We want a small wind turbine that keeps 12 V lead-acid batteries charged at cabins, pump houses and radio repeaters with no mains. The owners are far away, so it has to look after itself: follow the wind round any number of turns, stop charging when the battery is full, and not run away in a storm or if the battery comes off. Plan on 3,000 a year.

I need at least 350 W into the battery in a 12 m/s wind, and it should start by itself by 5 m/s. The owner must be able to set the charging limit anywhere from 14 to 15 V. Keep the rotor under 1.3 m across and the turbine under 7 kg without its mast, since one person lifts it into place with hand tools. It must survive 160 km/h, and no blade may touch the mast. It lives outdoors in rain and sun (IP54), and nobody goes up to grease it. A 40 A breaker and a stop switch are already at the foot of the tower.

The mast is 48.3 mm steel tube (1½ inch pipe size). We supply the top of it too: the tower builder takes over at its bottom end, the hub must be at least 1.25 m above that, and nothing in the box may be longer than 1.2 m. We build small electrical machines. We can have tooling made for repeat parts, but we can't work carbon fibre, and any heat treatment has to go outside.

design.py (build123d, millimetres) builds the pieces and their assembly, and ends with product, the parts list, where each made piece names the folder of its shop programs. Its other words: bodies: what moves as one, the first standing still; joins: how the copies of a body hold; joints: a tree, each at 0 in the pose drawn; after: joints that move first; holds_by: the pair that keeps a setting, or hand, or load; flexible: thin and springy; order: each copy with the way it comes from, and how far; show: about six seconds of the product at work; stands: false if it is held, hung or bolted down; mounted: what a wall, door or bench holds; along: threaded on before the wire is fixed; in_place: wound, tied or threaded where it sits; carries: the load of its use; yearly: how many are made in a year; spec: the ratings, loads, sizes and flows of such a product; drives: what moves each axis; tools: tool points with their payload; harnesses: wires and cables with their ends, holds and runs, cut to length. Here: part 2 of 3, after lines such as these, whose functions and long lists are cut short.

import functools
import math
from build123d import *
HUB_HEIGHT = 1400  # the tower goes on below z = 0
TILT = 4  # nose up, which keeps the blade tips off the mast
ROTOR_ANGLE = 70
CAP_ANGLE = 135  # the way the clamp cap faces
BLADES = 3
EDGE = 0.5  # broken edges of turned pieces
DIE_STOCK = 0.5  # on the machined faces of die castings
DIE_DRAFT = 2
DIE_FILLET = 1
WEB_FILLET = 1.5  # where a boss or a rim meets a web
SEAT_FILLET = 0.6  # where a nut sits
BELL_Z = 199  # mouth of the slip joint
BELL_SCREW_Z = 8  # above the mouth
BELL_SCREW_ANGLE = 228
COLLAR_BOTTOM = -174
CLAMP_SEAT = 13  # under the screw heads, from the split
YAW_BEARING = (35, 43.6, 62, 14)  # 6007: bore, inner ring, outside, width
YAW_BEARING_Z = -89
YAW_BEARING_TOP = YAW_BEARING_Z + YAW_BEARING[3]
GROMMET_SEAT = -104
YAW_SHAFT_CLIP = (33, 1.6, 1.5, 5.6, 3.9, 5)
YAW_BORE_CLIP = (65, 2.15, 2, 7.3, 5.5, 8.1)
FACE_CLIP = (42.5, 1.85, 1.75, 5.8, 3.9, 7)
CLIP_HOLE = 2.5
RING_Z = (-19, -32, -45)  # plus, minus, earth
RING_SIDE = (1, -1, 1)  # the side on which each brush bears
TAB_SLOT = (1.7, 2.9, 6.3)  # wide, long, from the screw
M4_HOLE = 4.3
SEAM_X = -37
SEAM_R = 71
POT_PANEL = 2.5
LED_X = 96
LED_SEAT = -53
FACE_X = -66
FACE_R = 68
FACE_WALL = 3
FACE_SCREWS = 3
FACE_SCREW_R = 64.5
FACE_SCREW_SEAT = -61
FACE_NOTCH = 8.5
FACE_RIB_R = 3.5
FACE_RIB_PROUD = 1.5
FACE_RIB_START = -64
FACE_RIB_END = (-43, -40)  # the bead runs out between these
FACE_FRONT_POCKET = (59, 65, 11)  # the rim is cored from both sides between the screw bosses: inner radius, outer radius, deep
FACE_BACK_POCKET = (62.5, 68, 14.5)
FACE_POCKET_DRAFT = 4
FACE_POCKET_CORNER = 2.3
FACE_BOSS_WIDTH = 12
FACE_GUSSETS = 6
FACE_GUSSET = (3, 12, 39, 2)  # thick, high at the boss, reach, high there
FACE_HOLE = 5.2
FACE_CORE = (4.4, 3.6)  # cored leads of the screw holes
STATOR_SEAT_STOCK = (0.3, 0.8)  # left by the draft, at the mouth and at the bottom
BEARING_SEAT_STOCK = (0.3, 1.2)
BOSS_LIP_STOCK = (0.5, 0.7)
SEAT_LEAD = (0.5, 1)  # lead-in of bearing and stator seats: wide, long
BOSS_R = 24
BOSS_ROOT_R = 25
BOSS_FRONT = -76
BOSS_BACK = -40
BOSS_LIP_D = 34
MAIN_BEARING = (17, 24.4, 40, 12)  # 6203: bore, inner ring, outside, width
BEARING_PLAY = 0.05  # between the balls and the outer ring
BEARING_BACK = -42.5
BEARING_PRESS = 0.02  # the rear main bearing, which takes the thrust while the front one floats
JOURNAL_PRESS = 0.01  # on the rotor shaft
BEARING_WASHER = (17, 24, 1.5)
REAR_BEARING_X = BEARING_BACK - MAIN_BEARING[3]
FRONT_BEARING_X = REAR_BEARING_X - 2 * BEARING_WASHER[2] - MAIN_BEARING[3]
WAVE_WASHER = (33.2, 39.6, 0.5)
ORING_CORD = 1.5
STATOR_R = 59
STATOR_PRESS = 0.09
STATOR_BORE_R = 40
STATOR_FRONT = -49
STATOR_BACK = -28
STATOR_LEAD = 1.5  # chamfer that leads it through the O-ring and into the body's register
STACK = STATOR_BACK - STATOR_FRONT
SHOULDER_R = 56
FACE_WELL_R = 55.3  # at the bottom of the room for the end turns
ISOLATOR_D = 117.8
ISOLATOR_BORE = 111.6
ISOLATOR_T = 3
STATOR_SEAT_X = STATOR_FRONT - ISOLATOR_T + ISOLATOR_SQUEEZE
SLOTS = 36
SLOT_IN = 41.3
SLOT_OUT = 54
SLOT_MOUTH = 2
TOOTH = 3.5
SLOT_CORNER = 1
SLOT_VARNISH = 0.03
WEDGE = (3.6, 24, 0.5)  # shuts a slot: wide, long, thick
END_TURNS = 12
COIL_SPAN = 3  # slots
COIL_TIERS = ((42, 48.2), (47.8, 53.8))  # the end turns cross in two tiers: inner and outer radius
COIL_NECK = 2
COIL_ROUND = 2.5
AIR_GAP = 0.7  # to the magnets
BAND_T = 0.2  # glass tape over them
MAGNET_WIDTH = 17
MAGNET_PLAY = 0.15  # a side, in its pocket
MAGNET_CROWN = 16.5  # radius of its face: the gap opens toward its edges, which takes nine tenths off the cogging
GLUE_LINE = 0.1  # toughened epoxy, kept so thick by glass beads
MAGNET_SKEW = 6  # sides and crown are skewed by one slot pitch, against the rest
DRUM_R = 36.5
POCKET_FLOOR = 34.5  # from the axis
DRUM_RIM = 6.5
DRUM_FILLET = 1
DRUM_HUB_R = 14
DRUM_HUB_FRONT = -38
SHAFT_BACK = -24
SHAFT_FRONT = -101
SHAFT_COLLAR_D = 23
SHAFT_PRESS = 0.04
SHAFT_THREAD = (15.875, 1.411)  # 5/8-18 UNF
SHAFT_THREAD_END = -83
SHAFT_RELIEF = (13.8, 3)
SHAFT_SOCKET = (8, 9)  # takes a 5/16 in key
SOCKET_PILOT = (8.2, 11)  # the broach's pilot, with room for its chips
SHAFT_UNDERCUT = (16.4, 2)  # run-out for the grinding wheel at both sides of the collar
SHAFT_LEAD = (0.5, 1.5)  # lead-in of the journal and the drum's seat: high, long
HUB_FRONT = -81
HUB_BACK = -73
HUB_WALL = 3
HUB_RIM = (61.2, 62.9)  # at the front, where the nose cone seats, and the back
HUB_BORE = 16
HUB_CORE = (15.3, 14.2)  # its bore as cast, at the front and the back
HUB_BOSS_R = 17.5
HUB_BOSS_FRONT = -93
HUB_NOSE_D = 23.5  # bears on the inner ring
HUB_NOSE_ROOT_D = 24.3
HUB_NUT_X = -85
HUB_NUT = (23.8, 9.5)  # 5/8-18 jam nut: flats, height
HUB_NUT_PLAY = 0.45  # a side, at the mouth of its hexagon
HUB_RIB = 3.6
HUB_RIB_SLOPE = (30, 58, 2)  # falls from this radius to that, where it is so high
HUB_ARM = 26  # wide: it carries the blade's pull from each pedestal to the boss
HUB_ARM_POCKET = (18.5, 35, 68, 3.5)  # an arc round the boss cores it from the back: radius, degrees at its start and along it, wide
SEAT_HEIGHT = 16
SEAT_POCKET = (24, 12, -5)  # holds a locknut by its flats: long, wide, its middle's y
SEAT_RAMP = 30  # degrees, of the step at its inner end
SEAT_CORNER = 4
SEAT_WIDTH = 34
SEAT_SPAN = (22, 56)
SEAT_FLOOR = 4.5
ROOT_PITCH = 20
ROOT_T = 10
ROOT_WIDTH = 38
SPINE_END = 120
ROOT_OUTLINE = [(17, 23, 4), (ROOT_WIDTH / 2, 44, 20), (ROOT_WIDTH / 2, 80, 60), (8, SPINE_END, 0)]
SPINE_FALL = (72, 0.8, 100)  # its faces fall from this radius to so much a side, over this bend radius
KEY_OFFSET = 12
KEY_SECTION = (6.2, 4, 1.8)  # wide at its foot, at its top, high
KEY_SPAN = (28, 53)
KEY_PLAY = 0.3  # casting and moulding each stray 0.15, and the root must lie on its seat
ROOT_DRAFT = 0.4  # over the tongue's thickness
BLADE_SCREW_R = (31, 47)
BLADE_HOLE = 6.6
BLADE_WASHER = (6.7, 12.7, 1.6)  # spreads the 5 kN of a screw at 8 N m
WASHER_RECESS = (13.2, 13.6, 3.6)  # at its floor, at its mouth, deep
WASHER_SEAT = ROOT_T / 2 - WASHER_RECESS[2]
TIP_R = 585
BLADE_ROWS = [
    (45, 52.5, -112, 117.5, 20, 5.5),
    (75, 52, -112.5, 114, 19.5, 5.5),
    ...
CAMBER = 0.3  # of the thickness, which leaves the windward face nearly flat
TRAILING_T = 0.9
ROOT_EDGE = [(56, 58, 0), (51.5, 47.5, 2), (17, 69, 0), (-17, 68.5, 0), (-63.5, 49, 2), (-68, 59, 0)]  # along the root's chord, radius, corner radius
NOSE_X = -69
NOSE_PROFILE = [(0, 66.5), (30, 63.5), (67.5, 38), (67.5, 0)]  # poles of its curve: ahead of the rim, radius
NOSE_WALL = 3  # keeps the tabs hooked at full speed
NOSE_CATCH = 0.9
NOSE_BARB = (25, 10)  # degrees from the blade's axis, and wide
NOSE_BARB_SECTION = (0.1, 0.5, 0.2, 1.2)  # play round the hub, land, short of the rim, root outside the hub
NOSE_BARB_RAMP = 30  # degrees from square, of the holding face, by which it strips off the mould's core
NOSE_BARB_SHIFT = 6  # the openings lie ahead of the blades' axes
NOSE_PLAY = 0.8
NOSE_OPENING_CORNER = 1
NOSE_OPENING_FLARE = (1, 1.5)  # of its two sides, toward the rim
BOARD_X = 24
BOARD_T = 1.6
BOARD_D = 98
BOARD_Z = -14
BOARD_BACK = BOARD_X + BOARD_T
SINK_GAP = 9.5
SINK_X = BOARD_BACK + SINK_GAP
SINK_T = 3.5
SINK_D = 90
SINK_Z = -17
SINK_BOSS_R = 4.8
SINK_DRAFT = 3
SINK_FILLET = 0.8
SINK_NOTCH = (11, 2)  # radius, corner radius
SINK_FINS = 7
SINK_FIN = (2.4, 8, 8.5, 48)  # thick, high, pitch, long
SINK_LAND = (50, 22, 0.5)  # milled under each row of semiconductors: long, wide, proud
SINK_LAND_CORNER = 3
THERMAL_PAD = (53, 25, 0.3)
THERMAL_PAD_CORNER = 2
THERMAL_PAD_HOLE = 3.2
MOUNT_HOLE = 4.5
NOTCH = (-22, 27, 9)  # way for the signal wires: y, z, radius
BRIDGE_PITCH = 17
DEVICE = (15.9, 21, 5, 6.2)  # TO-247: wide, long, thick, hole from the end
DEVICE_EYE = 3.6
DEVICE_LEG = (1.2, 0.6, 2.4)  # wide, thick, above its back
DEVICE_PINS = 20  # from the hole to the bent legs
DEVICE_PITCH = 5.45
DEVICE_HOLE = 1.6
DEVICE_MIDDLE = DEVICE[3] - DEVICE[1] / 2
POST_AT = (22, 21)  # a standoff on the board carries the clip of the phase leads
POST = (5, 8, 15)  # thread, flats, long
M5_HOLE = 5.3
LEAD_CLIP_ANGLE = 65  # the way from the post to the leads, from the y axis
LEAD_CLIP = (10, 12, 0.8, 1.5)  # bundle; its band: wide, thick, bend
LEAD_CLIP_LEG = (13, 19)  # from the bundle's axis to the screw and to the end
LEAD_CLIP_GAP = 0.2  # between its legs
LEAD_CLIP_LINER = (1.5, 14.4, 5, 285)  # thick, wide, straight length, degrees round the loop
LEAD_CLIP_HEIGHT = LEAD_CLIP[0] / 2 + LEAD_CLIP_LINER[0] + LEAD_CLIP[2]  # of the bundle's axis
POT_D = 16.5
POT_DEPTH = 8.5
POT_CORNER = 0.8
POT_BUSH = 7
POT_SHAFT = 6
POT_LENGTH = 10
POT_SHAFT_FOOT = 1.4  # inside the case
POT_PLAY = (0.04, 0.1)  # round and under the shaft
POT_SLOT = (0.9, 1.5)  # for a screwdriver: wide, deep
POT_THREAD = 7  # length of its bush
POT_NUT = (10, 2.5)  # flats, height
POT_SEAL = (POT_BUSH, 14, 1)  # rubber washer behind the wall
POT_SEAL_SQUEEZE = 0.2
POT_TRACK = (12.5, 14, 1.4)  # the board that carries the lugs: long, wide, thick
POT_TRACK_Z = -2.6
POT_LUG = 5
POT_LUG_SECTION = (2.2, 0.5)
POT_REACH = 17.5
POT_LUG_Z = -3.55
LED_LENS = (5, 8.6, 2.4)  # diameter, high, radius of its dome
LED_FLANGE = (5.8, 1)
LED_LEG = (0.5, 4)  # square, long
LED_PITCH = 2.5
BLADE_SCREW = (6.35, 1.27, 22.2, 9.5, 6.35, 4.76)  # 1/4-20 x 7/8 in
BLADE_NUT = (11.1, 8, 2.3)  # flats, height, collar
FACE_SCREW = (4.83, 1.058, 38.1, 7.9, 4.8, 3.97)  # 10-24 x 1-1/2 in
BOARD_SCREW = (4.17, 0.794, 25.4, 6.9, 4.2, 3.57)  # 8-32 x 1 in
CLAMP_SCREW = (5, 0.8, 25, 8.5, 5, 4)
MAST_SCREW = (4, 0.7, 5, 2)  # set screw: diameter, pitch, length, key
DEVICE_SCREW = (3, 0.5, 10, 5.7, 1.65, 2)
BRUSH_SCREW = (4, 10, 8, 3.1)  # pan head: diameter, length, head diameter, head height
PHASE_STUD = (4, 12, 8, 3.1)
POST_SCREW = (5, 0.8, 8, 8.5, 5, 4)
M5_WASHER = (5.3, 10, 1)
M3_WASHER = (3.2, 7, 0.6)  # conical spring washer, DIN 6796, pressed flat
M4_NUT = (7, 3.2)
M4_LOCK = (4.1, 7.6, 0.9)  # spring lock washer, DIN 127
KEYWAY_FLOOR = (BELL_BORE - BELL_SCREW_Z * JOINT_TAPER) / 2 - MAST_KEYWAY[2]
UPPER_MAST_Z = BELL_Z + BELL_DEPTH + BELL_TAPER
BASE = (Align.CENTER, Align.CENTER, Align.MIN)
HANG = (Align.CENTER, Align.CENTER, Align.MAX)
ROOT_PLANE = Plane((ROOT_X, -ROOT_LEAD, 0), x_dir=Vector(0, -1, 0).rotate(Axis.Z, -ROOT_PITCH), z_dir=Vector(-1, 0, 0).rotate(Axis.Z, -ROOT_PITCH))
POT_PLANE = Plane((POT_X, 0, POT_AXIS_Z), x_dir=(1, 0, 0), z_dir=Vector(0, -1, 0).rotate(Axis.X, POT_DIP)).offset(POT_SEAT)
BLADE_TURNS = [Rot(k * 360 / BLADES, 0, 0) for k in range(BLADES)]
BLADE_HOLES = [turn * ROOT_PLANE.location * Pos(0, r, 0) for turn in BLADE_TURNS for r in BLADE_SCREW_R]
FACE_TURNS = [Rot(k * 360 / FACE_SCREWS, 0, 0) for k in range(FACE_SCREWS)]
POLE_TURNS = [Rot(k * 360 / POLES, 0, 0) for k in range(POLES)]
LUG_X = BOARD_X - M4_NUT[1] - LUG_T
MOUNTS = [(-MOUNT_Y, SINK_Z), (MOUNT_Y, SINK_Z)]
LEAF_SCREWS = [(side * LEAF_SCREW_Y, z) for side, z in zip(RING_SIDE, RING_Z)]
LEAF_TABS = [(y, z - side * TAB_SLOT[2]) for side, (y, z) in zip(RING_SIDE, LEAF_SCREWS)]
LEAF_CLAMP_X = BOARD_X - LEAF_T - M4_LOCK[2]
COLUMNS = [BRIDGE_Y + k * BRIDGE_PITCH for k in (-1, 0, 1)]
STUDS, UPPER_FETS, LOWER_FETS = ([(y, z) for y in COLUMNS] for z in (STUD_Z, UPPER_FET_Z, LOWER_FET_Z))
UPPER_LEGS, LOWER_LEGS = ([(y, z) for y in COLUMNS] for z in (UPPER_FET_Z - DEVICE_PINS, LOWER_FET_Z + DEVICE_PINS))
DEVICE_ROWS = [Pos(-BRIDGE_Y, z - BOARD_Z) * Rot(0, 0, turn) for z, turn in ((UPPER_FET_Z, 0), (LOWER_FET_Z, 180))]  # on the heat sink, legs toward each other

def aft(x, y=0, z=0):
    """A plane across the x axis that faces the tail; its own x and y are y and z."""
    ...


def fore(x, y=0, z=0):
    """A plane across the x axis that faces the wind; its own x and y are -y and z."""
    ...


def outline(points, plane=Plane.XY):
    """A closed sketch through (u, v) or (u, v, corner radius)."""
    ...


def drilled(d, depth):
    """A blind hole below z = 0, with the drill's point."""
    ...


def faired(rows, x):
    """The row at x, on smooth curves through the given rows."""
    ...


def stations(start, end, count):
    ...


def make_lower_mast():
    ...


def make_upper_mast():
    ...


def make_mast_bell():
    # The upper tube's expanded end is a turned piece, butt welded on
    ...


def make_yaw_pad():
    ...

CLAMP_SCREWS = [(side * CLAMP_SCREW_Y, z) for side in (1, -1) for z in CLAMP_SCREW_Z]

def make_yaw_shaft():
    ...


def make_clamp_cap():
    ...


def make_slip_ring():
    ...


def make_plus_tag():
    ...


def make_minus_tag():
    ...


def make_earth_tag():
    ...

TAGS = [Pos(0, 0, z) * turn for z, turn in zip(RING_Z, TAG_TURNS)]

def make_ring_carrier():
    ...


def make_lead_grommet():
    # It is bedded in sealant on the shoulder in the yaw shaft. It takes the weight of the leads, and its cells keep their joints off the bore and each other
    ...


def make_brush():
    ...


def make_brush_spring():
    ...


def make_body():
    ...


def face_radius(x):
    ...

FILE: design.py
def face_casting():
    """The face cover as the die leaves it, with stock on the seam and in the seats."""
    rim, seat, lip = ([r - left for left in stock] for r, stock in ((STATOR_R, STATOR_SEAT_STOCK), (MAIN_BEARING[2] / 2, BEARING_SEAT_STOCK), (BOSS_LIP_D / 2, BOSS_LIP_STOCK)))
    web, shoulder, seam, sunk = FACE_X + FACE_WALL, STATOR_SEAT_X + DIE_STOCK, SEAM_X + DIE_STOCK, FACE_RIB_R - FACE_RIB_PROUD
    thick, high, reach, low = FACE_GUSSET
    slope = math.tan(math.radians(DIE_DRAFT))
    with BuildPart(mode=Mode.PRIVATE) as pockets:
        for plane, (inner, outer, depth) in ((aft(FACE_X), FACE_FRONT_POCKET), (fore(seam), FACE_BACK_POCKET)):
            with BuildSketch(plane) as arcs:
                Circle(outer)
                Circle(inner, mode=Mode.SUBTRACT)
                with PolarLocations(FACE_SCREW_R, FACE_SCREWS, 90):
                    Rectangle(2 * FACE_BOSS_WIDTH, FACE_BOSS_WIDTH, mode=Mode.SUBTRACT)
                fillet(arcs.vertices(), FACE_POCKET_CORNER)
            extrude(amount=depth, taper=FACE_POCKET_DRAFT)
        fillet(pockets.faces().filter_by(Axis.X).filter_by_position(Axis.X, FACE_X + 1, SEAM_X - 1).edges(), DIE_FILLET)
    with BuildPart(mode=Mode.PRIVATE) as face:
        revolve(outline([(BOSS_FRONT, 0), (BOSS_FRONT, BOSS_R, DIE_FILLET), (FACE_X, BOSS_R + (FACE_X - BOSS_FRONT) * slope, WEB_FILLET), (FACE_X, FACE_R, DIE_FILLET),
                         (seam, face_radius(seam)), (seam, rim[0]), (shoulder, rim[1], DIE_FILLET), (shoulder, SHOULDER_R),
                         (web, FACE_WELL_R, WEB_FILLET), (web, 0)]), Axis.X)
        with BuildSketch(aft(web)):  # the bearing boss with its gussets
            Circle(BOSS_ROOT_R)
            with PolarLocations(reach / 2, FACE_GUSSETS, 90):
                SlotOverall(reach, thick)
            offset(amount=WEB_FILLET)
            offset(amount=-WEB_FILLET)
        extrude(amount=BOSS_BACK - web, taper=DIE_DRAFT)
        fillet(face.edges().filter_by_position(Axis.X, web - 0.01, web + 0.01).filter_by(lambda edge: not edge.is_closed), DIE_FILLET)
        revolve(outline([(web + low, reach), (web + high, BOSS_R + (BOSS_BACK - web - high) * slope, WEB_FILLET), (BOSS_BACK, BOSS_R), (BOSS_BACK, reach)]), Axis.X, mode=Mode.SUBTRACT)
        revolve(outline([(BOSS_FRONT, 0), (BOSS_FRONT, seat[0]), (BEARING_BACK - DIE_STOCK, seat[1], SEAT_FILLET), (BEARING_BACK - DIE_STOCK, lip[0]),
                         (BOSS_BACK, lip[1]), (BOSS_BACK, 0)]), Axis.X, mode=Mode.SUBTRACT)
        for turn in FACE_TURNS:  # a bead over each screw
            loft([Plane(turn * aft(x, 0, face_radius(x) - sunk).location) * Face(Wire.make_circle(FACE_RIB_R)) for x in (FACE_RIB_START, seam)])
        add(pockets.part, mode=Mode.SUBTRACT)
        with BuildSketch(fore(FACE_SCREW_SEAT)):  # notches for the screw heads
            with PolarLocations(FACE_SCREW_R + FACE_NOTCH / 2, FACE_SCREWS, 90):
                SlotOverall(2 * FACE_NOTCH, FACE_NOTCH)
        extrude(amount=FACE_SCREW_SEAT - FACE_X, taper=-FACE_POCKET_DRAFT, mode=Mode.SUBTRACT)
        for plane in (aft(FACE_SCREW_SEAT), fore(seam)):
            with Locations(plane):
                with PolarLocations(FACE_SCREW_R, FACE_SCREWS, 90):
                    Cone(FACE_CORE[0] / 2, FACE_CORE[1] / 2, (seam - FACE_SCREW_SEAT) / 2 - 0.5, align=BASE, mode=Mode.SUBTRACT)
    return face.part


def make_face_cover():
    seat, groove, clip_x = MAIN_BEARING[2] / 2, FACE_CLIP[0] / 2, FRONT_BEARING_X - FACE_CLIP[1]
    (crest, foot), tight = FACE_RIB_END, seat - BEARING_PRESS / 2
    with BuildPart() as face:
        add(face_casting())
        # Seats 40 H7 and 40 N7 for two 6203 bearings, groove to DIN 472
        revolve(outline([(BOSS_FRONT, 0), (BOSS_FRONT, seat + SEAT_LEAD[0]), (BOSS_FRONT + SEAT_LEAD[1], seat), (clip_x, seat), (clip_x, groove), (FRONT_BEARING_X, groove),
                         (FRONT_BEARING_X, seat), (REAR_BEARING_X - 1, seat), (REAR_BEARING_X, tight), (BEARING_BACK, tight), (BEARING_BACK, BOSS_LIP_D / 2),
                         (BOSS_BACK, BOSS_LIP_D / 2), (BOSS_BACK, 0)]), Axis.X, mode=Mode.SUBTRACT)
        # Stator seat and seam. The beads' ends are turned, as round ones would lock in the die
        revolve(outline([(STATOR_SEAT_X, SHOULDER_R - 1), (STATOR_SEAT_X, STATOR_R), (SEAM_X - 2 * SEAT_LEAD[1], STATOR_R), (SEAM_X, STATOR_R + SEAT_LEAD[0] / 2),
                         (SEAM_X, SEAM_R, EDGE), (foot, face_radius(foot) + 0.05), (crest, face_radius(crest) + FACE_RIB_PROUD + 0.05), (crest, SEAM_R + 5),
                         (SEAM_X + 2, SEAM_R + 5), (SEAM_X + 2, SHOULDER_R - 1)]), Axis.X, mode=Mode.SUBTRACT)
        with Locations(fore(FACE_X)):
            with PolarLocations(FACE_SCREW_R, FACE_SCREWS, 90):
                Hole(FACE_HOLE / 2)
    return face.part


def make_stator_isolator():
    with BuildPart() as ring:
        with BuildSketch():
            Circle(ISOLATOR_D / 2)
            Circle(ISOLATOR_BORE / 2, mode=Mode.SUBTRACT)
        extrude(amount=ISOLATOR_T)
    return ring.part


def slot_outline(inner, inset=0.0):
    """One slot between parallel teeth, from the radius inner outward."""
    inner, outer = inner + inset, SLOT_OUT - inset
    near, far = [r * math.tan(math.pi / SLOTS) - TOOTH / 2 - inset for r in (inner, outer)]
    return outline([(inner, -near), (outer, -far, SLOT_CORNER), (outer, far, SLOT_CORNER), (inner, near)])


def make_stator_core():
    slot = slot_outline(SLOT_IN)
    with BuildPart() as core:
        with BuildSketch():
            Circle(STATOR_R + STATOR_PRESS / 2)  # ground, and pressed into the warmed face
            Circle(STATOR_BORE_R, mode=Mode.SUBTRACT)
            with PolarLocations(0, SLOTS):
                add(slot, mode=Mode.SUBTRACT)
            with PolarLocations(STATOR_BORE_R, SLOTS):
                Rectangle(2 * SLOT_MOUTH, SLOT_MOUTH, mode=Mode.SUBTRACT)
        extrude(amount=STACK)
        chamfer(core.faces().sort_by(Axis.Z)[-1].outer_wire().edges(), STATOR_LEAD)
    return core.part


def end_turn(inner, outer):
    """The arch in which a coil crosses to its other slot, with its middle over the x axis; the stack's face is z = 0."""
    half = (COIL_SPAN + 0.9) * 180 / SLOTS - math.degrees(math.atan((END_TURNS - COIL_NECK) / inner))
    section = outline([(inner, COIL_NECK), (outer, COIL_NECK), (outer, END_TURNS, COIL_ROUND), (inner, END_TURNS, COIL_ROUND)], Plane.XZ)
    with BuildPart(mode=Mode.PRIVATE) as arch:
        revolve(Rot(0, 0, -half) * section, Axis.Z, 2 * half)
        for side in (1, -1):
            turn = Rot(0, 0, side * half)
            revolve(turn * section, Axis((0, 0, COIL_NECK), (-side, 0, 0)).located(turn), 90)
    return arch.part


COILS = [Rot(0, 0, (2 * k + COIL_SPAN / 2) * 360 / SLOTS) for k in range(SLOTS // 2)]


def make_stator_winding():
    bar, arches, proud = slot_outline(SLOT_IN + WEDGE[2], SLOT_VARNISH), [end_turn(*tier) for tier in COIL_TIERS], 1.5 * COIL_NECK
    with BuildPart() as winding:
        with BuildSketch(Plane.XY.offset(-proud)):
            with PolarLocations(0, SLOTS):
                add(bar)
        extrude(amount=STACK + 2 * proud)
        add([coil * end * arches[k % 2] for k, coil in enumerate(COILS) for end in (Pos(0, 0, STACK), Rot(180, 0, 0))])
    return winding.part


def make_slot_wedge():
    with BuildPart() as wedge:
        with BuildSketch():
            Rectangle(*WEDGE[:2])
        extrude(amount=WEDGE[2])
    return wedge.part


def make_rotor_shaft():
    nose, journal, relief, neck = SHAFT_THREAD[0] / 2, (MAIN_BEARING[0] + JOURNAL_PRESS) / 2, SHAFT_RELIEF[0] / 2, SHAFT_UNDERCUT[0] / 2
    press, relief_x, collar = (MAIN_BEARING[0] + SHAFT_PRESS) / 2, SHAFT_THREAD_END + SHAFT_RELIEF[1], SHAFT_COLLAR_D / 2
    journal_end, seat_start = BEARING_BACK - SHAFT_UNDERCUT[1], DRUM_HUB_FRONT + SHAFT_UNDERCUT[1]
    with BuildPart() as shaft:
        # Nose 5/8-18 UNF, journal 17 m5 for two 6203 bearings
        revolve(outline([(SHAFT_FRONT, 0), (SHAFT_FRONT, relief), (SHAFT_FRONT + nose - relief, nose), (SHAFT_THREAD_END, nose), (SHAFT_THREAD_END, relief),
                         (relief_x, relief), (relief_x, nose), (FRONT_BEARING_X, nose), (FRONT_BEARING_X + SHAFT_LEAD[1], journal), (journal_end, journal),
                         (journal_end, neck), (BEARING_BACK, neck), (BEARING_BACK, collar, EDGE), (DRUM_HUB_FRONT, collar, EDGE), (DRUM_HUB_FRONT, neck),
                         (seat_start, neck), (seat_start, press), (SHAFT_BACK - SHAFT_LEAD[1], press), (SHAFT_BACK, press - SHAFT_LEAD[0]), (SHAFT_BACK, 0)]), Axis.X)
        with BuildSketch(aft(SHAFT_FRONT)):
            RegularPolygon(SHAFT_SOCKET[0] / 2, 6, major_radius=False)
        extrude(amount=SHAFT_SOCKET[1], mode=Mode.SUBTRACT)
        with Locations(fore(SHAFT_FRONT)):
            add(drilled(*SOCKET_PILOT), mode=Mode.SUBTRACT)
    return shaft.part


def magnet_outline(play=0, past=0):
    """The skewed plan of a magnet; with play, and run on past both ends, that of its pocket."""
    half, skew, front, back = MAGNET_WIDTH / 2 + play, MAGNET_SKEW * (0.5 + past / STACK), STATOR_FRONT - past, STATOR_BACK + past
    return [(front, -half - skew), (back, -half + skew), (back, half + skew), (front, half - skew)]


def make_magnet_drum():
    bore = MAIN_BEARING[0] / 2
    with BuildPart() as drum:
        revolve(outline([(STATOR_FRONT, DRUM_R, EDGE), (STATOR_BACK, DRUM_R, EDGE), (STATOR_BACK, DRUM_HUB_R, DRUM_FILLET), (SHAFT_BACK, DRUM_HUB_R, DRUM_FILLET),
                         (SHAFT_BACK, bore), (DRUM_HUB_FRONT + EDGE, bore), (DRUM_HUB_FRONT, bore + EDGE), (DRUM_HUB_FRONT, DRUM_R - DRUM_RIM, DRUM_FILLET),
                         (STATOR_FRONT, DRUM_R - DRUM_RIM, EDGE)]), Axis.X)
        for turn in POLE_TURNS:  # the ribs between the pockets set the pole pitch and carry the torque
            extrude(outline(magnet_outline(MAGNET_PLAY, EDGE), Plane(turn).offset(POCKET_FLOOR)), amount=DRUM_RIM, mode=Mode.SUBTRACT)
    return drum.part


def magnet_blank(stock):
    """A magnet as it is sintered, with stock on its flat seat."""
    with BuildPart(mode=Mode.PRIVATE) as magnet:
        for x, turn in ((STATOR_FRONT, 180 / SLOTS), (STATOR_BACK, -180 / SLOTS)):
            with BuildSketch(aft(*Vector(x, 0, STATOR_BORE_R - AIR_GAP - MAGNET_CROWN).rotate(Axis.X, turn))):
                Circle(MAGNET_CROWN)
        loft(ruled=True)
        extrude(outline(magnet_outline(), Plane.XY.offset(POCKET_FLOOR + GLUE_LINE - stock)), amount=MAGNET_CROWN, mode=Mode.INTERSECT)
    return magnet.part


def make_magnet():
    with BuildPart() as magnet:
        add(magnet_blank(stock=0))
    return magnet.part


def make_magnet_band():
    # It keeps a magnet in its pocket if the glue lets go
    with BuildPart() as band:
        with BuildSketch():
            Circle(STATOR_BORE_R - AIR_GAP + BAND_T)
            Circle(STATOR_BORE_R - AIR_GAP, mode=Mode.SUBTRACT)
        extrude(amount=STACK)
    return band.part


# ======== Rotor
def aerofoil(radius, lead, x, chord, pitch, thick):
    """A cambered four-digit section with a blunt trailing edge; its suction side is downwind."""
    plane = Plane((x, -lead, radius), x_dir=Vector(0, 1, 0).rotate(Axis.Z, -pitch), z_dir=(0, 0, -1))
    sides = []
    for side in (1, -1):
        points = []
        for s in stations(0, 1, 9):
            u = s * s
            half = 5 * (thick - 0.3 * TRAILING_T) * (0.2969 * s - 0.126 * u - 0.3516 * u**2 + 0.2843 * u**3 - 0.1036 * u**4) + u * TRAILING_T / 2
            points.append(plane.from_local_coords((u * chord, 4 * CAMBER * thick * u * (1 - u) + side * half)))
        sides.append(Edge.make_spline(points, parameters=stations(0, 1, 9)))
    return Face(Wire([*sides, Edge.make_line(sides[0] @ 1, sides[1] @ 1)]))


def root_key(play=0.0):
    """The key on the first pedestal; with play, its groove in the blade."""
    (foot, top, high), (near, far) = KEY_SECTION, KEY_SPAN
    with BuildPart(mode=Mode.PRIVATE) as key:
        for level, grown in ((-high / 2, (foot - top) / 2), (high + play, top - foot)):
            with BuildSketch(ROOT_PLANE.offset(level - ROOT_T / 2)):
                with Locations((KEY_OFFSET, (near + far) / 2)):
                    RectangleRounded(foot + grown + 2 * play, far - near + grown + 2 * play, (foot + grown) / 2 - EDGE)
        loft(ruled=True)
    return key.part


def make_blade():
    first, (knee, thin, bend) = BLADE_ROWS[0][0], SPINE_FALL
    radii = [first + (TIP_R - first) * (0.4 * s + 0.6 * s * s) for s in stations(0, 1, 17)]
    with BuildPart(mode=Mode.PRIVATE) as tongue:
        extrude(outline(ROOT_OUTLINE + [(-u, r, corner) for u, r, corner in ROOT_OUTLINE[::-1]]), amount=ROOT_T / 2, both=True, taper=DIE_DRAFT)
        for side in (1, -1):
            extrude(outline([(first, side * ROOT_T), (first, side * ROOT_T / 2), (knee, side * ROOT_T / 2, bend), (SPINE_END, side * thin), (SPINE_END, side * ROOT_T)], aft(0)),
                    amount=ROOT_WIDTH, both=True, mode=Mode.SUBTRACT)
    with BuildPart() as blade:
        loft([aerofoil(*faired(BLADE_ROWS, r)) for r in radii])
        # The root is cut back round the nose cone
        loft([outline([*[(u, r + draft, corner) for u, r, corner in ROOT_EDGE], (ROOT_EDGE[-1][0], 0), (ROOT_EDGE[0][0], 0)], ROOT_PLANE.offset(ahead))
              for ahead, draft in ((ROOT_T, -ROOT_DRAFT), (-ROOT_T, ROOT_DRAFT))], ruled=True, mode=Mode.SUBTRACT)
        add(ROOT_PLANE.location * tongue.part)
        add(root_key(KEY_PLAY), mode=Mode.SUBTRACT)
        fillet(blade.edges(Select.NEW), SEAT_FILLET)
        with Locations(ROOT_PLANE.offset(ROOT_T / 2)):
            with Locations(*[(0, r) for r in BLADE_SCREW_R]):
                Hole(BLADE_HOLE / 2, ROOT_T)
                Cone(WASHER_RECESS[0] / 2, WASHER_RECESS[1] / 2, WASHER_RECESS[2], align=HANG, mode=Mode.SUBTRACT)
    return blade.part


def hub_casting():
    """The hub as the die leaves it, with stock in the bore and on the nose."""
    inside, nose = HUB_FRONT + HUB_WALL, FRONT_BEARING_X + DIE_STOCK
    seat, (near, far), (crest, reach, low) = ROOT_PLANE.offset(-ROOT_T / 2), SEAT_SPAN, HUB_RIB_SLOPE
    ahead, ramp = HUB_FRONT - SEAT_HEIGHT, SEAT_HEIGHT * math.tan(math.radians(SEAT_RAMP))
    with BuildPart(mode=Mode.PRIVATE) as pockets:  # they core the pedestal and its arm, and keep the locknuts from turning
        with BuildSketch(*[fore(inside, SEAT_POCKET[2], r) for r in BLADE_SCREW_R]):
            RectangleRounded(*SEAT_POCKET[:2], 2 * DIE_FILLET)
        with BuildSketch(fore(inside)):
            with BuildLine(mode=Mode.PRIVATE):
                arc = CenterArc((0, 0), *HUB_ARM_POCKET[:3])
            SlotArc(arc, HUB_ARM_POCKET[3])
        extrude(amount=SEAT_HEIGHT, taper=DIE_DRAFT)
        split(bisect_by=seat.offset(-SEAT_FLOOR), keep=Keep.BOTTOM)
        fillet(pockets.faces().filter_by(seat).edges(), SEAT_FILLET)
    with BuildPart(mode=Mode.PRIVATE) as socket:  # the jam nut sits in a hexagon, so that the wind tightens it
        with BuildSketch(aft(HUB_BOSS_FRONT)) as hexagon:
            RegularPolygon(HUB_NUT[0] / 2 + HUB_NUT_PLAY, 6, major_radius=False)
            fillet(hexagon.vertices(), 2 * SEAT_FILLET)
        extrude(amount=HUB_NUT_X - HUB_BOSS_FRONT, taper=DIE_DRAFT)
        fillet(socket.faces().sort_by(Axis.X)[-1].edges(), SEAT_FILLET)
    with BuildPart(mode=Mode.PRIVATE) as hub:
        revolve(outline([(HUB_FRONT, 0), (HUB_FRONT, HUB_RIM[0], DIE_FILLET), (HUB_BACK, HUB_RIM[1]), (HUB_BACK, HUB_RIM[1] - HUB_WALL),
                         (inside, HUB_RIM[0] - HUB_WALL, DIE_FILLET), (inside, HUB_NOSE_ROOT_D / 2, DIE_FILLET), (nose, HUB_NOSE_D / 2), (nose, 0)]), Axis.X)
        with BuildSketch(fore(HUB_FRONT)):  # boss, pedestals, arms and ribs
            Circle(HUB_BOSS_R)
            with PolarLocations(0, BLADES):
                with Locations((-seat.origin.Y, (near + far) / 2)):
                    RectangleRounded(SEAT_WIDTH, far - near, SEAT_CORNER)
                with Locations((-SEAT_POCKET[2], HUB_BOSS_R)):
                    Rectangle(HUB_ARM, HUB_BOSS_R)
                with Locations((0, -reach / 2)):
                    SlotOverall(reach, HUB_RIB, rotation=90)
            offset(amount=WEB_FILLET)
            offset(amount=-WEB_FILLET)
        extrude(amount=SEAT_HEIGHT, taper=DIE_DRAFT)
        fillet(hub.edges().filter_by_position(Axis.X, HUB_FRONT - 0.01, HUB_FRONT + 0.01).filter_by(lambda edge: not edge.is_closed), DIE_FILLET)
        with Locations(fore(HUB_BOSS_FRONT)):
            Cone(crest, crest + ramp, SEAT_HEIGHT, align=BASE, mode=Mode.SUBTRACT)
        for turn in BLADE_TURNS:  # each pedestal is sloped to the pitch of its blade's root, and each long rib toward the rim
            extrude(outline([(near, 0, WEB_FILLET), (HUB_RIM[1], 0), (HUB_RIM[1], SEAT_HEIGHT), (near - ramp, SEAT_HEIGHT)], Plane(turn * seat.location * aft(0).location)),
                    amount=ROOT_WIDTH / 2, both=True, mode=Mode.SUBTRACT)
            extrude(outline([(ahead, 1 - crest), (HUB_BOSS_FRONT, 1 - crest), (HUB_FRONT - low, -reach), (ahead, -reach)], Plane(turn * Plane.XZ.location)),
                    amount=HUB_RIB, both=True, mode=Mode.SUBTRACT)
            add(turn * root_key())
            fillet(hub.edges(Select.NEW), EDGE)
            add(turn * pockets.part, mode=Mode.SUBTRACT)
        add(socket.part, mode=Mode.SUBTRACT)
        with Locations(aft(HUB_NUT_X)):
            Cone(HUB_CORE[0] / 2, HUB_CORE[1] / 2, nose - HUB_NUT_X, align=BASE, mode=Mode.SUBTRACT)
    return hub.part


def make_hub():
    bore = HUB_BORE / 2
    with BuildPart() as hub:
        add(hub_casting())
        revolve(outline([(HUB_BOSS_FRONT, 0), (HUB_BOSS_FRONT, bore), (FRONT_BEARING_X - EDGE, bore), (FRONT_BEARING_X, bore + EDGE), (FRONT_BEARING_X, HUB_NOSE_D),
                         (FRONT_BEARING_X + 1, HUB_NOSE_D), (FRONT_BEARING_X + 1, 0)]), Axis.X, mode=Mode.SUBTRACT)
        with Locations(*[place * Pos(0, 0, -ROOT_T / 2) for place in BLADE_HOLES]):
            Hole(BLADE_HOLE / 2, SEAT_FLOOR + BLADE_HOLE / 2)
    return hub.part


def make_nose_cone():
    front = ROOT_PLANE.offset(ROOT_T / 2 + NOSE_PLAY)
    corners = [front.from_local_coords((u, 0)) for u in (-ROOT_WIDTH / 2 - NOSE_PLAY, ROOT_WIDTH / 2 + NOSE_PLAY + ROOT_T * math.tan(math.radians(ROOT_PITCH)))]
    opening = [*[(c.X, c.Y, NOSE_OPENING_CORNER) for c in corners], (FACE_X, corners[1].Y - NOSE_OPENING_FLARE[1]), (FACE_X, corners[0].Y + NOSE_OPENING_FLARE[0])]
    play, land, short, root = NOSE_BARB_SECTION
    with BuildPart() as nose:
        with BuildSketch():
            with BuildLine():
                skin = Bezier([(NOSE_X - ahead, r) for ahead, r in NOSE_PROFILE])
                inside = [skin @ 0 - Vector(0, NOSE_WALL), *[skin @ s + (skin % s).rotate(Axis.Z, 90) * NOSE_WALL for s in stations(0.1, 1, 10)]]
                Spline(inside, tangents=[skin % 0, skin % 1])
                Line(inside[0], skin @ 0)
                Line(skin @ 1, inside[-1])
            make_face()
        revolve(axis=Axis.X)
        ledge, tip, wall = HUB_BACK + (NOSE_CATCH + play) * math.tan(math.radians(NOSE_BARB_RAMP)), HUB_RIM[1] - NOSE_CATCH, HUB_RIM[1] + root
        for turn in BLADE_TURNS:  # barbs at both corners of each tab snap behind the hub's rim
            for start in (NOSE_BARB[0], 360 / BLADES - sum(NOSE_BARB) + NOSE_BARB_SHIFT):
                barb = outline([(HUB_BACK, wall), (HUB_BACK, HUB_RIM[1] + play), (ledge, tip), (ledge + land, tip), (NOSE_X - short, wall)],
                               Plane(turn * Rot(90 + start, 0, 0)))
                revolve(barb, Axis.X, NOSE_BARB[1])
        for turn in BLADE_TURNS:  # the blade openings leave three springy tabs
            extrude(outline(opening, Plane(turn)), amount=SEAM_R, mode=Mode.SUBTRACT)
        head, height = BLADE_SCREW[3:5]
        with Locations(*[place * Pos(0, 0, WASHER_SEAT + BLADE_WASHER[2] + height / 2) for place in BLADE_HOLES[1::2]]):
            Sphere(math.hypot(head, height) / 2 + NOSE_PLAY, mode=Mode.SUBTRACT)  # a hollow inside clears each outer blade screw
    return nose.part


# ======== Controller
def on_board(places):
    """From (y, z) of the upright frame to the board's own x and y, seen from the wind."""
    return [(-y, z - BOARD_Z) for y, z in places]


def make_circuit_board():
    with BuildPart() as board:
        with BuildSketch():
            Circle(BOARD_D / 2)
            with Locations(*on_board([NOTCH[:2]])):
                Circle(NOTCH[2], mode=Mode.SUBTRACT)
            with Locations(*on_board(MOUNTS)):
                Circle(MOUNT_HOLE / 2, mode=Mode.SUBTRACT)
            with Locations(*on_board(STUDS + LEAF_SCREWS)):
                Circle(M4_HOLE / 2, mode=Mode.SUBTRACT)
            with Locations(*on_board([POST_AT])):
                Circle(M5_HOLE / 2, mode=Mode.SUBTRACT)
            with Locations(*on_board(LEAF_TABS)):
                SlotOverall(TAB_SLOT[1], TAB_SLOT[0], rotation=90, mode=Mode.SUBTRACT)
            with Locations(*on_board(UPPER_LEGS + LOWER_LEGS)):
                with GridLocations(DEVICE_PITCH, 0, 3, 1):
                    Circle(DEVICE_HOLE / 2, mode=Mode.SUBTRACT)
        extrude(amount=BOARD_T)
    return board.part


SINK_BOSSES = on_board([*MOUNTS, LEAF_SCREWS[2]])

def sink_casting(stock=DIE_STOCK):
    """The heat sink as the die leaves it, with stock on its lands. Its z = 0 is the plate's front; x and y are the board's."""
    with BuildPart(mode=Mode.PRIVATE) as sink:
        with BuildSketch(Plane.XY.offset(-SINK_T)) as plate:
            with Locations(*on_board([(0, SINK_Z)])):
                Circle(SINK_D / 2)
            with Locations(*on_board([NOTCH[:2]])):
                Circle(SINK_NOTCH[0], mode=Mode.SUBTRACT)
            fillet(plate.vertices().sort_by(Axis.Y)[-2:], SINK_NOTCH[1])
        extrude(amount=SINK_T, taper=SINK_DRAFT)
        with BuildSketch():
            with Locations(*SINK_BOSSES):
                Circle(SINK_BOSS_R)
        extrude(amount=SINK_GAP, taper=DIE_DRAFT)
        with BuildSketch(Plane((0, SINK_Z - BOARD_Z, -SINK_T), x_dir=(1, 0, 0), z_dir=(0, 0, -1))):
            with GridLocations(SINK_FIN[2], 0, SINK_FINS, 1):
                SlotOverall(SINK_FIN[3], SINK_FIN[0], rotation=90)
        extrude(amount=SINK_FIN[1], taper=SINK_DRAFT)
        fillet([edge for side in sink.faces().sort_by(SortBy.AREA)[-2:] for edge in side.inner_wires().edges()], SINK_FILLET)
        with BuildSketch():
            with Locations(*[row * Pos(0, DEVICE_MIDDLE) for row in DEVICE_ROWS]):
                RectangleRounded(*SINK_LAND[:2], SINK_LAND_CORNER)
        extrude(amount=SINK_LAND[2] + stock, taper=45)
    return sink.part


def make_heat_sink():
    with BuildPart() as sink:
        add(sink_casting(stock=0))
        with Locations(*SINK_BOSSES[:2]):
            Hole(MOUNT_HOLE / 2)
        with Locations(SINK_BOSSES[2]):
            Hole(BRUSH_SCREW[0] / 2)  # M4: the earth brush is bonded to the body here
        with Locations(*on_board(UPPER_FETS + LOWER_FETS)):
            Hole(DEVICE_SCREW[0] / 2)  # M3
    return sink.part


def make_thermal_pad():
    # It keeps the live backs of three FETs off the earthed heat sink
    with BuildPart() as pad:
        with BuildSketch():
            with Locations((0, DEVICE_MIDDLE)):
                RectangleRounded(*THERMAL_PAD[:2], THERMAL_PAD_CORNER)
            with GridLocations(BRIDGE_PITCH, 0, len(COLUMNS), 1):
                Circle(THERMAL_PAD_HOLE / 2, mode=Mode.SUBTRACT)
        extrude(amount=THERMAL_PAD[2])
    return pad.part


# ======== Bought parts
def make_power_device():
    (wide, long, thick, hole), (leg_wide, leg_t, level) = DEVICE, DEVICE_LEG
    tip, near, far = SINK_GAP + BOARD_T, leg_t / 2 - DEVICE_PINS, -leg_t / 2 - DEVICE_PINS
    with BuildPart() as device:
        with Locations((0, hole, 0)):
            Box(wide, long, thick, align=(Align.CENTER, Align.MAX, Align.MIN))
        Hole(DEVICE_EYE / 2)
        with Locations((-wide / 2, 0, thick), (wide / 2, 0, thick)):
            Hole(level, thick - level)  # the notches of its flanks
        for k in (-1, 0, 1):  # legs, bent up into the board
            extrude(outline([(hole - long, level), (far, level, 2 * leg_t), (far, tip), (near, tip), (near, level + leg_t, leg_t), (hole - long, level + leg_t)],
                            aft(k * DEVICE_PITCH)), amount=leg_wide / 2, both=True)
    return device.part


def make_socket_screw(d, pitch, length, head, height, key):
    with BuildPart() as screw:
        Cylinder(d / 2, length, align=HANG)
        Cylinder(head / 2, height, align=BASE)
        ends = screw.edges().filter_by(GeomType.CIRCLE).sort_by(Axis.Z)
        chamfer([ends[0], ends[-1]], pitch / 2)
        with BuildSketch(Plane.XY.offset(height)):
            RegularPolygon(key / 2, 6, major_radius=False)
        extrude(amount=-0.55 * height, mode=Mode.SUBTRACT)
    return screw.part


def make_set_screw(d, pitch, length, key):
    with BuildPart() as screw:
        Cylinder(d / 2, length, align=HANG)
        chamfer(screw.edges().sort_by(Axis.Z)[0], pitch)
        with BuildSketch():
            RegularPolygon(key / 2, 6, major_radius=False)
        extrude(amount=-key, mode=Mode.SUBTRACT)
    return screw.part


def make_pan_screw(d, length, head, height):
    with BuildPart() as screw:
        Cylinder(d / 2, length, align=HANG)
        Cylinder(head / 2, height, align=BASE)
        fillet(screw.edges().sort_by(Axis.Z)[-1], height / 2)
        with BuildSketch(Plane.XY.offset(height)):
            Rectangle(d, d / 5)
            Rectangle(d / 5, d)
        extrude(amount=-height / 2, mode=Mode.SUBTRACT)
    return screw.part


def make_button_screw(d, pitch, length, head, height, key):
    with BuildPart() as screw:
        with BuildSketch(Plane.XZ):
            with BuildLine():
                rim, crown = (head / 2, 0.15 * height), (0.6 * key, height)
                Polyline(crown, (0, height), (0, -length), (d / 2 - pitch / 2, -length), (d / 2, pitch / 2 - length), (d / 2, 0), (head / 2, 0), rim)
                RadiusArc(crown, rim, 0.6 * head)
            make_face()
        revolve(axis=Axis.Z)
        with BuildSketch(Plane.XY.offset(height)):
            RegularPolygon(key / 2, 6, major_radius=False)
        extrude(amount=-0.6 * height, mode=Mode.SUBTRACT)
    return screw.part


def make_nut(d, flats, height, collar=0):
    land, corner = 0.475 * flats, 0.6 * flats
    drop = (corner - land) * math.tan(math.radians(30))
    with BuildPart() as nut:
        with BuildSketch():
            RegularPolygon(flats / 2, 6, major_radius=False)
        extrude(amount=height - collar)
        revolve(outline([(0, 0), (land, 0), (corner, drop), (corner, height - collar - drop), (land, height - collar), (0, height - collar)], Plane.XZ), Axis.Z, mode=Mode.INTERSECT)
        if collar:  # holds the nylon insert
            Cylinder(land, height, align=BASE)
            fillet(nut.edges().sort_by(Axis.Z)[-1], collar / 2)
        Hole(d / 2)
    return nut.part


def make_ring(bore, outside, width):
    with BuildPart() as ring:
        Cylinder(outside / 2, width, align=BASE)
        Hole(bore / 2)
    return ring.part


def make_lock_washer():
    bore, outside, thick = M4_LOCK
    with BuildPart() as washer:  # pressed flat
        add(make_ring(bore, outside, thick))
        with Locations(Pos(outside / 2, 0, thick / 2) * Rot(20, 0, 0)):
            Box(outside, 0.4, 2 * thick, mode=Mode.SUBTRACT)
    return washer.part


def make_inner_ring(bore, land, outside, width):
    with BuildPart() as ring:
        Cylinder(land / 2, width, align=BASE)
        with Locations((0, 0, width / 2)):
            Cylinder((outside - land + bore) / 2 - BEARING_PLAY, 0.66 * width)  # balls and cage, behind the seals
        Hole(bore / 2)
        chamfer(ring.edges().filter_by(GeomType.CIRCLE).group_by(SortBy.RADIUS)[0], EDGE)
    return ring.part


def make_outer_ring(bore, land, outside, width):
    rim = (outside - land + bore) / 2
    with BuildPart() as ring:
        Cylinder(outside / 2, width, align=BASE)
        chamfer(ring.edges().filter_by(GeomType.CIRCLE), EDGE)
        Hole(land / 2)  # the lips of its seals rub on the inner ring
        with Locations((0, 0, 0), (0, 0, width)):
            Cylinder(rim, 0.06 * width, mode=Mode.SUBTRACT)  # the seals lie below the faces
        with Locations((0, 0, width / 2)):
            Cylinder(rim, 0.7 * width, mode=Mode.SUBTRACT)
    return ring.part


def make_shaft_circlip(groove, slot, thick, lug, back, gap):
    inner, across = groove / 2, gap / 2 + CLIP_HOLE
    with BuildPart() as ring:
        with BuildSketch() as flat:
            with Locations((0, 0.2 * back)):
                Circle(inner + 0.8 * back)  # off centre: the ring thins toward its lugs
            with Locations((-across, -0.6 * inner), (across, -0.6 * inner)):
                Rectangle(2 * CLIP_HOLE, inner + lug, align=(Align.CENTER, Align.MAX))
            Circle(inner + lug, mode=Mode.INTERSECT)
            Circle(inner, mode=Mode.SUBTRACT)
            Rectangle(gap, inner + 2 * lug, align=(Align.CENTER, Align.MAX), mode=Mode.SUBTRACT)
            fillet(flat.vertices(), 0.15 * back)
            down = math.sqrt((inner + lug - CLIP_HOLE) ** 2 - across**2)
            with Locations((-across, -down), (across, -down)):
                Circle(CLIP_HOLE / 2, mode=Mode.SUBTRACT)
        extrude(amount=thick)
    return ring.part


def make_bore_circlip(groove, slot, thick, lug, back, gap):
    outer = groove / 2
    reach, across = outer - lug + CLIP_HOLE, gap / 2 + CLIP_HOLE
    turn = math.asin(across / reach)
    with BuildPart() as ring:
        with BuildSketch() as flat:
            Circle(outer + back)
            with Locations((0, -0.2 * back)):
                Circle(outer - 0.8 * back, mode=Mode.SUBTRACT)  # off centre: the ring thins toward its lugs
            with Locations(Rot(0, 0, math.degrees(turn))):
                with Locations((-gap / 4, -outer)):
                    Rectangle(2 * CLIP_HOLE + gap / 2, 2 * lug)
            mirror(about=Plane.YZ)
            Circle(outer, mode=Mode.INTERSECT)
            Rectangle(gap, 2 * outer, align=(Align.CENTER, Align.MAX), mode=Mode.SUBTRACT)
            fillet(flat.vertices(), 0.2 * back)
            with Locations(*[(side * across, -reach * math.cos(turn)) for side in (-1, 1)]):
                Circle(CLIP_HOLE / 2, mode=Mode.SUBTRACT)
        extrude(amount=thick)
    return ring.part


def make_wave_washer():
    bore, outside, thick = WAVE_WASHER
    wave, turns = BEARING_WASHER[2] - thick, [math.radians(10 * k) for k in range(36)]
    rims = [Edge.make_spline([(d / 2 * math.cos(a), d / 2 * math.sin(a), wave + wave * math.cos(3 * a)) for a in turns], periodic=True) for d in (bore, outside)]
    with BuildPart() as washer:  # 3.55 high when free; the two lie nested, and push with 90 N
        extrude(Face.make_surface_from_curves(*rims), amount=thick, dir=(0, 0, 1))
    return washer.part


def make_o_ring():
    with BuildPart() as ring:
        Torus(STATOR_R + ORING_CORD / 2, ORING_CORD / 2)
    return ring.part


def make_lead_clip_band():
    (_, wide, thick, bend), (screw, end) = LEAD_CLIP, LEAD_CLIP_LEG
    loop, knee, upper = LEAD_CLIP_HEIGHT - thick / 2, bend + thick / 2, 1.5 * thick + LEAD_CLIP_GAP
    fall = math.degrees(math.asin((LEAD_CLIP_HEIGHT - upper - knee) / (loop + knee)))
    knee_x = (loop + knee) * math.cos(math.radians(fall))
    with BuildPart() as band:
        with BuildLine(Plane.XZ) as path:
            Line((end, thick / 2), (0, thick / 2))
            CenterArc((0, LEAD_CLIP_HEIGHT), loop, -90, -270 - fall)
            CenterArc((knee_x, upper + knee), knee, 180 - fall, 90 + fall)
            Line((knee_x, upper), (end, upper))
        with BuildSketch(fore(end, 0, thick / 2)):
            Rectangle(wide, thick)
        sweep(path=path.line)
        with Locations((screw, 0)):
            Hole(M5_HOLE / 2)
        fillet(band.edges().filter_by(Axis.Z).group_by(Axis.X)[-1], 0.4 * wide)
    return band.part


def make_lead_clip_liner():
    (_, band, gauge, _), (thick, wide, run, arc) = LEAD_CLIP, LEAD_CLIP_LINER
    with BuildPart() as liner:
        with BuildSketch(Plane.YZ) as channel:  # it grips the band's edges
            Rectangle(wide, gauge + thick, align=(Align.CENTER, Align.MIN))
            Rectangle(band, gauge, align=(Align.CENTER, Align.MIN), mode=Mode.SUBTRACT)
        extrude(amount=run)
        revolve(channel.sketch, Axis((0, 0, LEAD_CLIP_HEIGHT), (0, 1, 0)), arc)
    return liner.part


def make_potentiometer_body():
    with BuildPart() as body:
        Cylinder(POT_D / 2, POT_DEPTH, align=HANG)
        fillet(body.edges().sort_by(Axis.Z)[0], POT_CORNER)
        with Locations((-POT_TRACK[0] / 2, 0, POT_TRACK_Z)):
            Box(*POT_TRACK)
        with Locations(*[(-POT_REACH / 2, y, POT_LUG_Z) for y in (-POT_LUG, 0, POT_LUG)]):
            Box(POT_REACH, *POT_LUG_SECTION)
        Cylinder(POT_BUSH / 2, POT_THREAD, align=BASE)
        with Locations((0, 0, -POT_SHAFT_FOOT - POT_PLAY[1])):
            Cylinder(POT_SHAFT / 2 + POT_PLAY[0], POT_LENGTH, align=BASE, mode=Mode.SUBTRACT)
    return body.part


def make_potentiometer_shaft():
    with BuildPart() as shaft:
        with Locations((0, 0, POT_LENGTH)):
            Cylinder(POT_SHAFT / 2, POT_LENGTH + POT_SHAFT_FOOT, align=HANG)
            Box(POT_SHAFT, *POT_SLOT, align=HANG, mode=Mode.SUBTRACT)
    return shaft.part


def make_led():
    (lens, high, dome), (flange, thick), (leg, long) = LED_LENS, LED_FLANGE, LED_LEG
    with BuildPart() as led:
        revolve(outline([(0, 0), (flange / 2, 0), (flange / 2, thick), (lens / 2, thick), (lens / 2, high, dome), (0, high)], Plane.XZ), Axis.Z)
        with GridLocations(LED_PITCH, 0, 2, 1):
            Box(leg, leg, long, align=HANG)
    return led.part


# ======== Places in the product
MAST = Rot(0, 0, BELL_SCREW_ANGLE)
TOP = Pos(0, 0, HUB_HEIGHT)  # the upright frame
HEAD = TOP * Rot(0, TILT, 0)  # the shaft frame
STATOR = HEAD * aft(STATOR_FRONT).location
ROTOR = HEAD * Rot(ROTOR_ANGLE, 0, 0)
CLAMP = TOP * Rot(0, 0, CAP_ANGLE)
POT_WALL = HEAD * POT_PLANE.location
POT = POT_WALL * Pos(0, 0, POT_SEAL_SQUEEZE - POT_SEAL[2])
LED = HEAD * Pos(LED_X, 0, LED_SEAT + LED_FLANGE[1]) * Rot(180, 0, 90)
BRUSHES = [TOP * Pos(0, 0, z) * Rot(90 - 90 * side, 0, 0) for side, z in zip(RING_SIDE, RING_Z)]
SINK = TOP * fore(SINK_X, 0, BOARD_Z).location
PADS = [SINK * row * Pos(0, 0, SINK_LAND[2]) for row in DEVICE_ROWS]
UPPER_SEATS, LOWER_SEATS = ([pad * Pos(way * k * BRIDGE_PITCH, 0, THERMAL_PAD[2]) for k in (1, 0, -1)] for pad, way in zip(PADS, (1, -1)))
BRUSH_SCREW_SEATS = [aft(BOARD_BACK, *LEAF_SCREWS[0]), aft(BOARD_BACK, *LEAF_SCREWS[1]), fore(LEAF_CLAMP_X, *LEAF_SCREWS[2])]
LEAD_CLIP_SEAT = TOP * fore(BOARD_X - POST[2], *POST_AT).location * Rot(0, 0, -LEAD_CLIP_ANGLE) * Pos(-LEAD_CLIP_LEG[0], 0, 0)
POST_SEATS = [TOP * seat.location for seat in (aft(BOARD_BACK, *POST_AT), fore(BOARD_X - POST[2] - 2 * LEAD_CLIP[2] - LEAD_CLIP_GAP, *POST_AT))]
BLADE_BOLTS = [ROTOR * place for place in BLADE_HOLES]

if __name__ == "__main__":
    blade, magnet, wedge, device = make_blade(), make_magnet(), make_slot_wedge(), make_power_device()
    slip_ring, brush, brush_spring = make_slip_ring(), make_brush(), make_brush_spring()
    main_inner, main_outer = make_inner_ring(*MAIN_BEARING), make_outer_ring(*MAIN_BEARING)
    bearing_washer, wave_washer, blade_washer = make_ring(*BEARING_WASHER), make_wave_washer(), make_ring(*BLADE_WASHER)
    clamp_screw, face_screw = make_socket_screw(*CLAMP_SCREW), make_socket_screw(*FACE_SCREW)
    board_screw, blade_screw = make_socket_screw(*BOARD_SCREW), make_socket_screw(*BLADE_SCREW)
    thermal_pad, device_washer, device_screw = make_thermal_pad(), make_ring(*M3_WASHER), make_button_screw(*DEVICE_SCREW)
    brush_screw, stud = make_pan_screw(*BRUSH_SCREW), make_pan_screw(*PHASE_STUD)
    blade_nut, m4_nut, lock_washer = make_nut(BLADE_SCREW[0], *BLADE_NUT), make_nut(BRUSH_SCREW[0], *M4_NUT), make_lock_washer()
    post_screw, post_washer = make_socket_screw(*POST_SCREW), make_ring(*M5_WASHER)
    between = REAR_BEARING_X - BEARING_WASHER[2]
    assembly = Compound(children=[
        MAST * make_lower_mast(),  # Lower mast-1
        MAST * Pos(0, 0, BELL_Z) * make_mast_bell(),  # Mast bell-1
        Pos(0, 0, UPPER_MAST_Z) * make_upper_mast(),  # Upper mast-1
        MAST * aft(KEYWAY_FLOOR + MAST_SCREW[2], 0, BELL_Z + BELL_SCREW_Z).location * make_set_screw(*MAST_SCREW),  # Mast screw-1
        TOP * Pos(0, 0, COLLAR_BOTTOM) * make_yaw_pad(),  # Yaw pad-1
        CLAMP * make_yaw_shaft(),  # Yaw shaft-1
        CLAMP * make_clamp_cap(),  # Clamp cap-1
        *[CLAMP * fore(-CLAMP_SEAT, y, z).location * clamp_screw for y, z in CLAMP_SCREWS],  # Clamp screw
        TOP * make_ring_carrier(),  # Ring carrier-1
        *[TOP * place * slip_ring for place in TAGS],  # Slip ring
        TOP * TAGS[0] * make_plus_tag(),  # Plus tag-1
        TOP * TAGS[1] * make_minus_tag(),  # Minus tag-1
        TOP * TAGS[2] * make_earth_tag(),  # Earth tag-1
        TOP * Pos(0, 0, GROMMET_SEAT) * make_lead_grommet(),  # Lead grommet-1
        TOP * Pos(0, 0, YAW_BEARING_Z) * make_inner_ring(*YAW_BEARING),  # Yaw bearing inner-1
        TOP * Pos(0, 0, YAW_BEARING_Z) * make_outer_ring(*YAW_BEARING),  # Yaw bearing outer-1
        TOP * Pos(0, 0, YAW_BEARING_TOP) * Rot(0, 0, -90) * make_shaft_circlip(*YAW_SHAFT_CLIP),  # Yaw shaft circlip-1
        TOP * Pos(0, 0, YAW_BEARING_Z - YAW_BORE_CLIP[2]) * make_bore_circlip(*YAW_BORE_CLIP),  # Yaw bore circlip-1
        HEAD * make_body(),  # Body-1
        POT * make_potentiometer_body(),  # Potentiometer body-1
        POT * make_potentiometer_shaft(),  # Potentiometer shaft-1
        POT * make_ring(*POT_SEAL),  # Potentiometer seal-1
        POT_WALL * Pos(0, 0, POT_PANEL) * make_nut(POT_BUSH, *POT_NUT),  # Potentiometer nut-1
        LED * make_led(),  # Status LED-1
        SINK * make_heat_sink(),  # Heat sink-1
        TOP * fore(BOARD_BACK, 0, BOARD_Z).location * make_circuit_board(),  # Circuit board-1
        *[place * thermal_pad for place in PADS],  # Thermal pad
        *[place * device for place in UPPER_SEATS],  # Rectifier FET
        *[place * device for place in LOWER_SEATS],  # Brake FET
        *[place * Pos(0, 0, DEVICE[2]) * device_washer for place in UPPER_SEATS + LOWER_SEATS],  # Device washer
        *[place * Pos(0, 0, DEVICE[2] + M3_WASHER[2]) * device_screw for place in UPPER_SEATS + LOWER_SEATS],  # Device screw
        *[TOP * aft(BOARD_BACK, y, z).location * stud for y, z in STUDS],  # Phase stud
        *[TOP * fore(BOARD_X, y, z).location * m4_nut for y, z in STUDS],  # Stud nut
        *[TOP * fore(LUG_X, y, z).location * lock_washer for y, z in STUDS],  # Terminal washer
        *[TOP * fore(LUG_X - M4_LOCK[2], y, z).location * m4_nut for y, z in STUDS],  # Terminal nut
        TOP * fore(BOARD_X, *POST_AT).location * make_nut(*POST),  # Lead post-1
        LEAD_CLIP_SEAT * make_lead_clip_band(),  # Lead clip band-1
        LEAD_CLIP_SEAT * make_lead_clip_liner(),  # Lead clip liner-1
        *[seat * post_washer for seat in POST_SEATS],  # Post washer
        *[seat * Pos(0, 0, M5_WASHER[2]) * post_screw for seat in POST_SEATS],  # Post screw
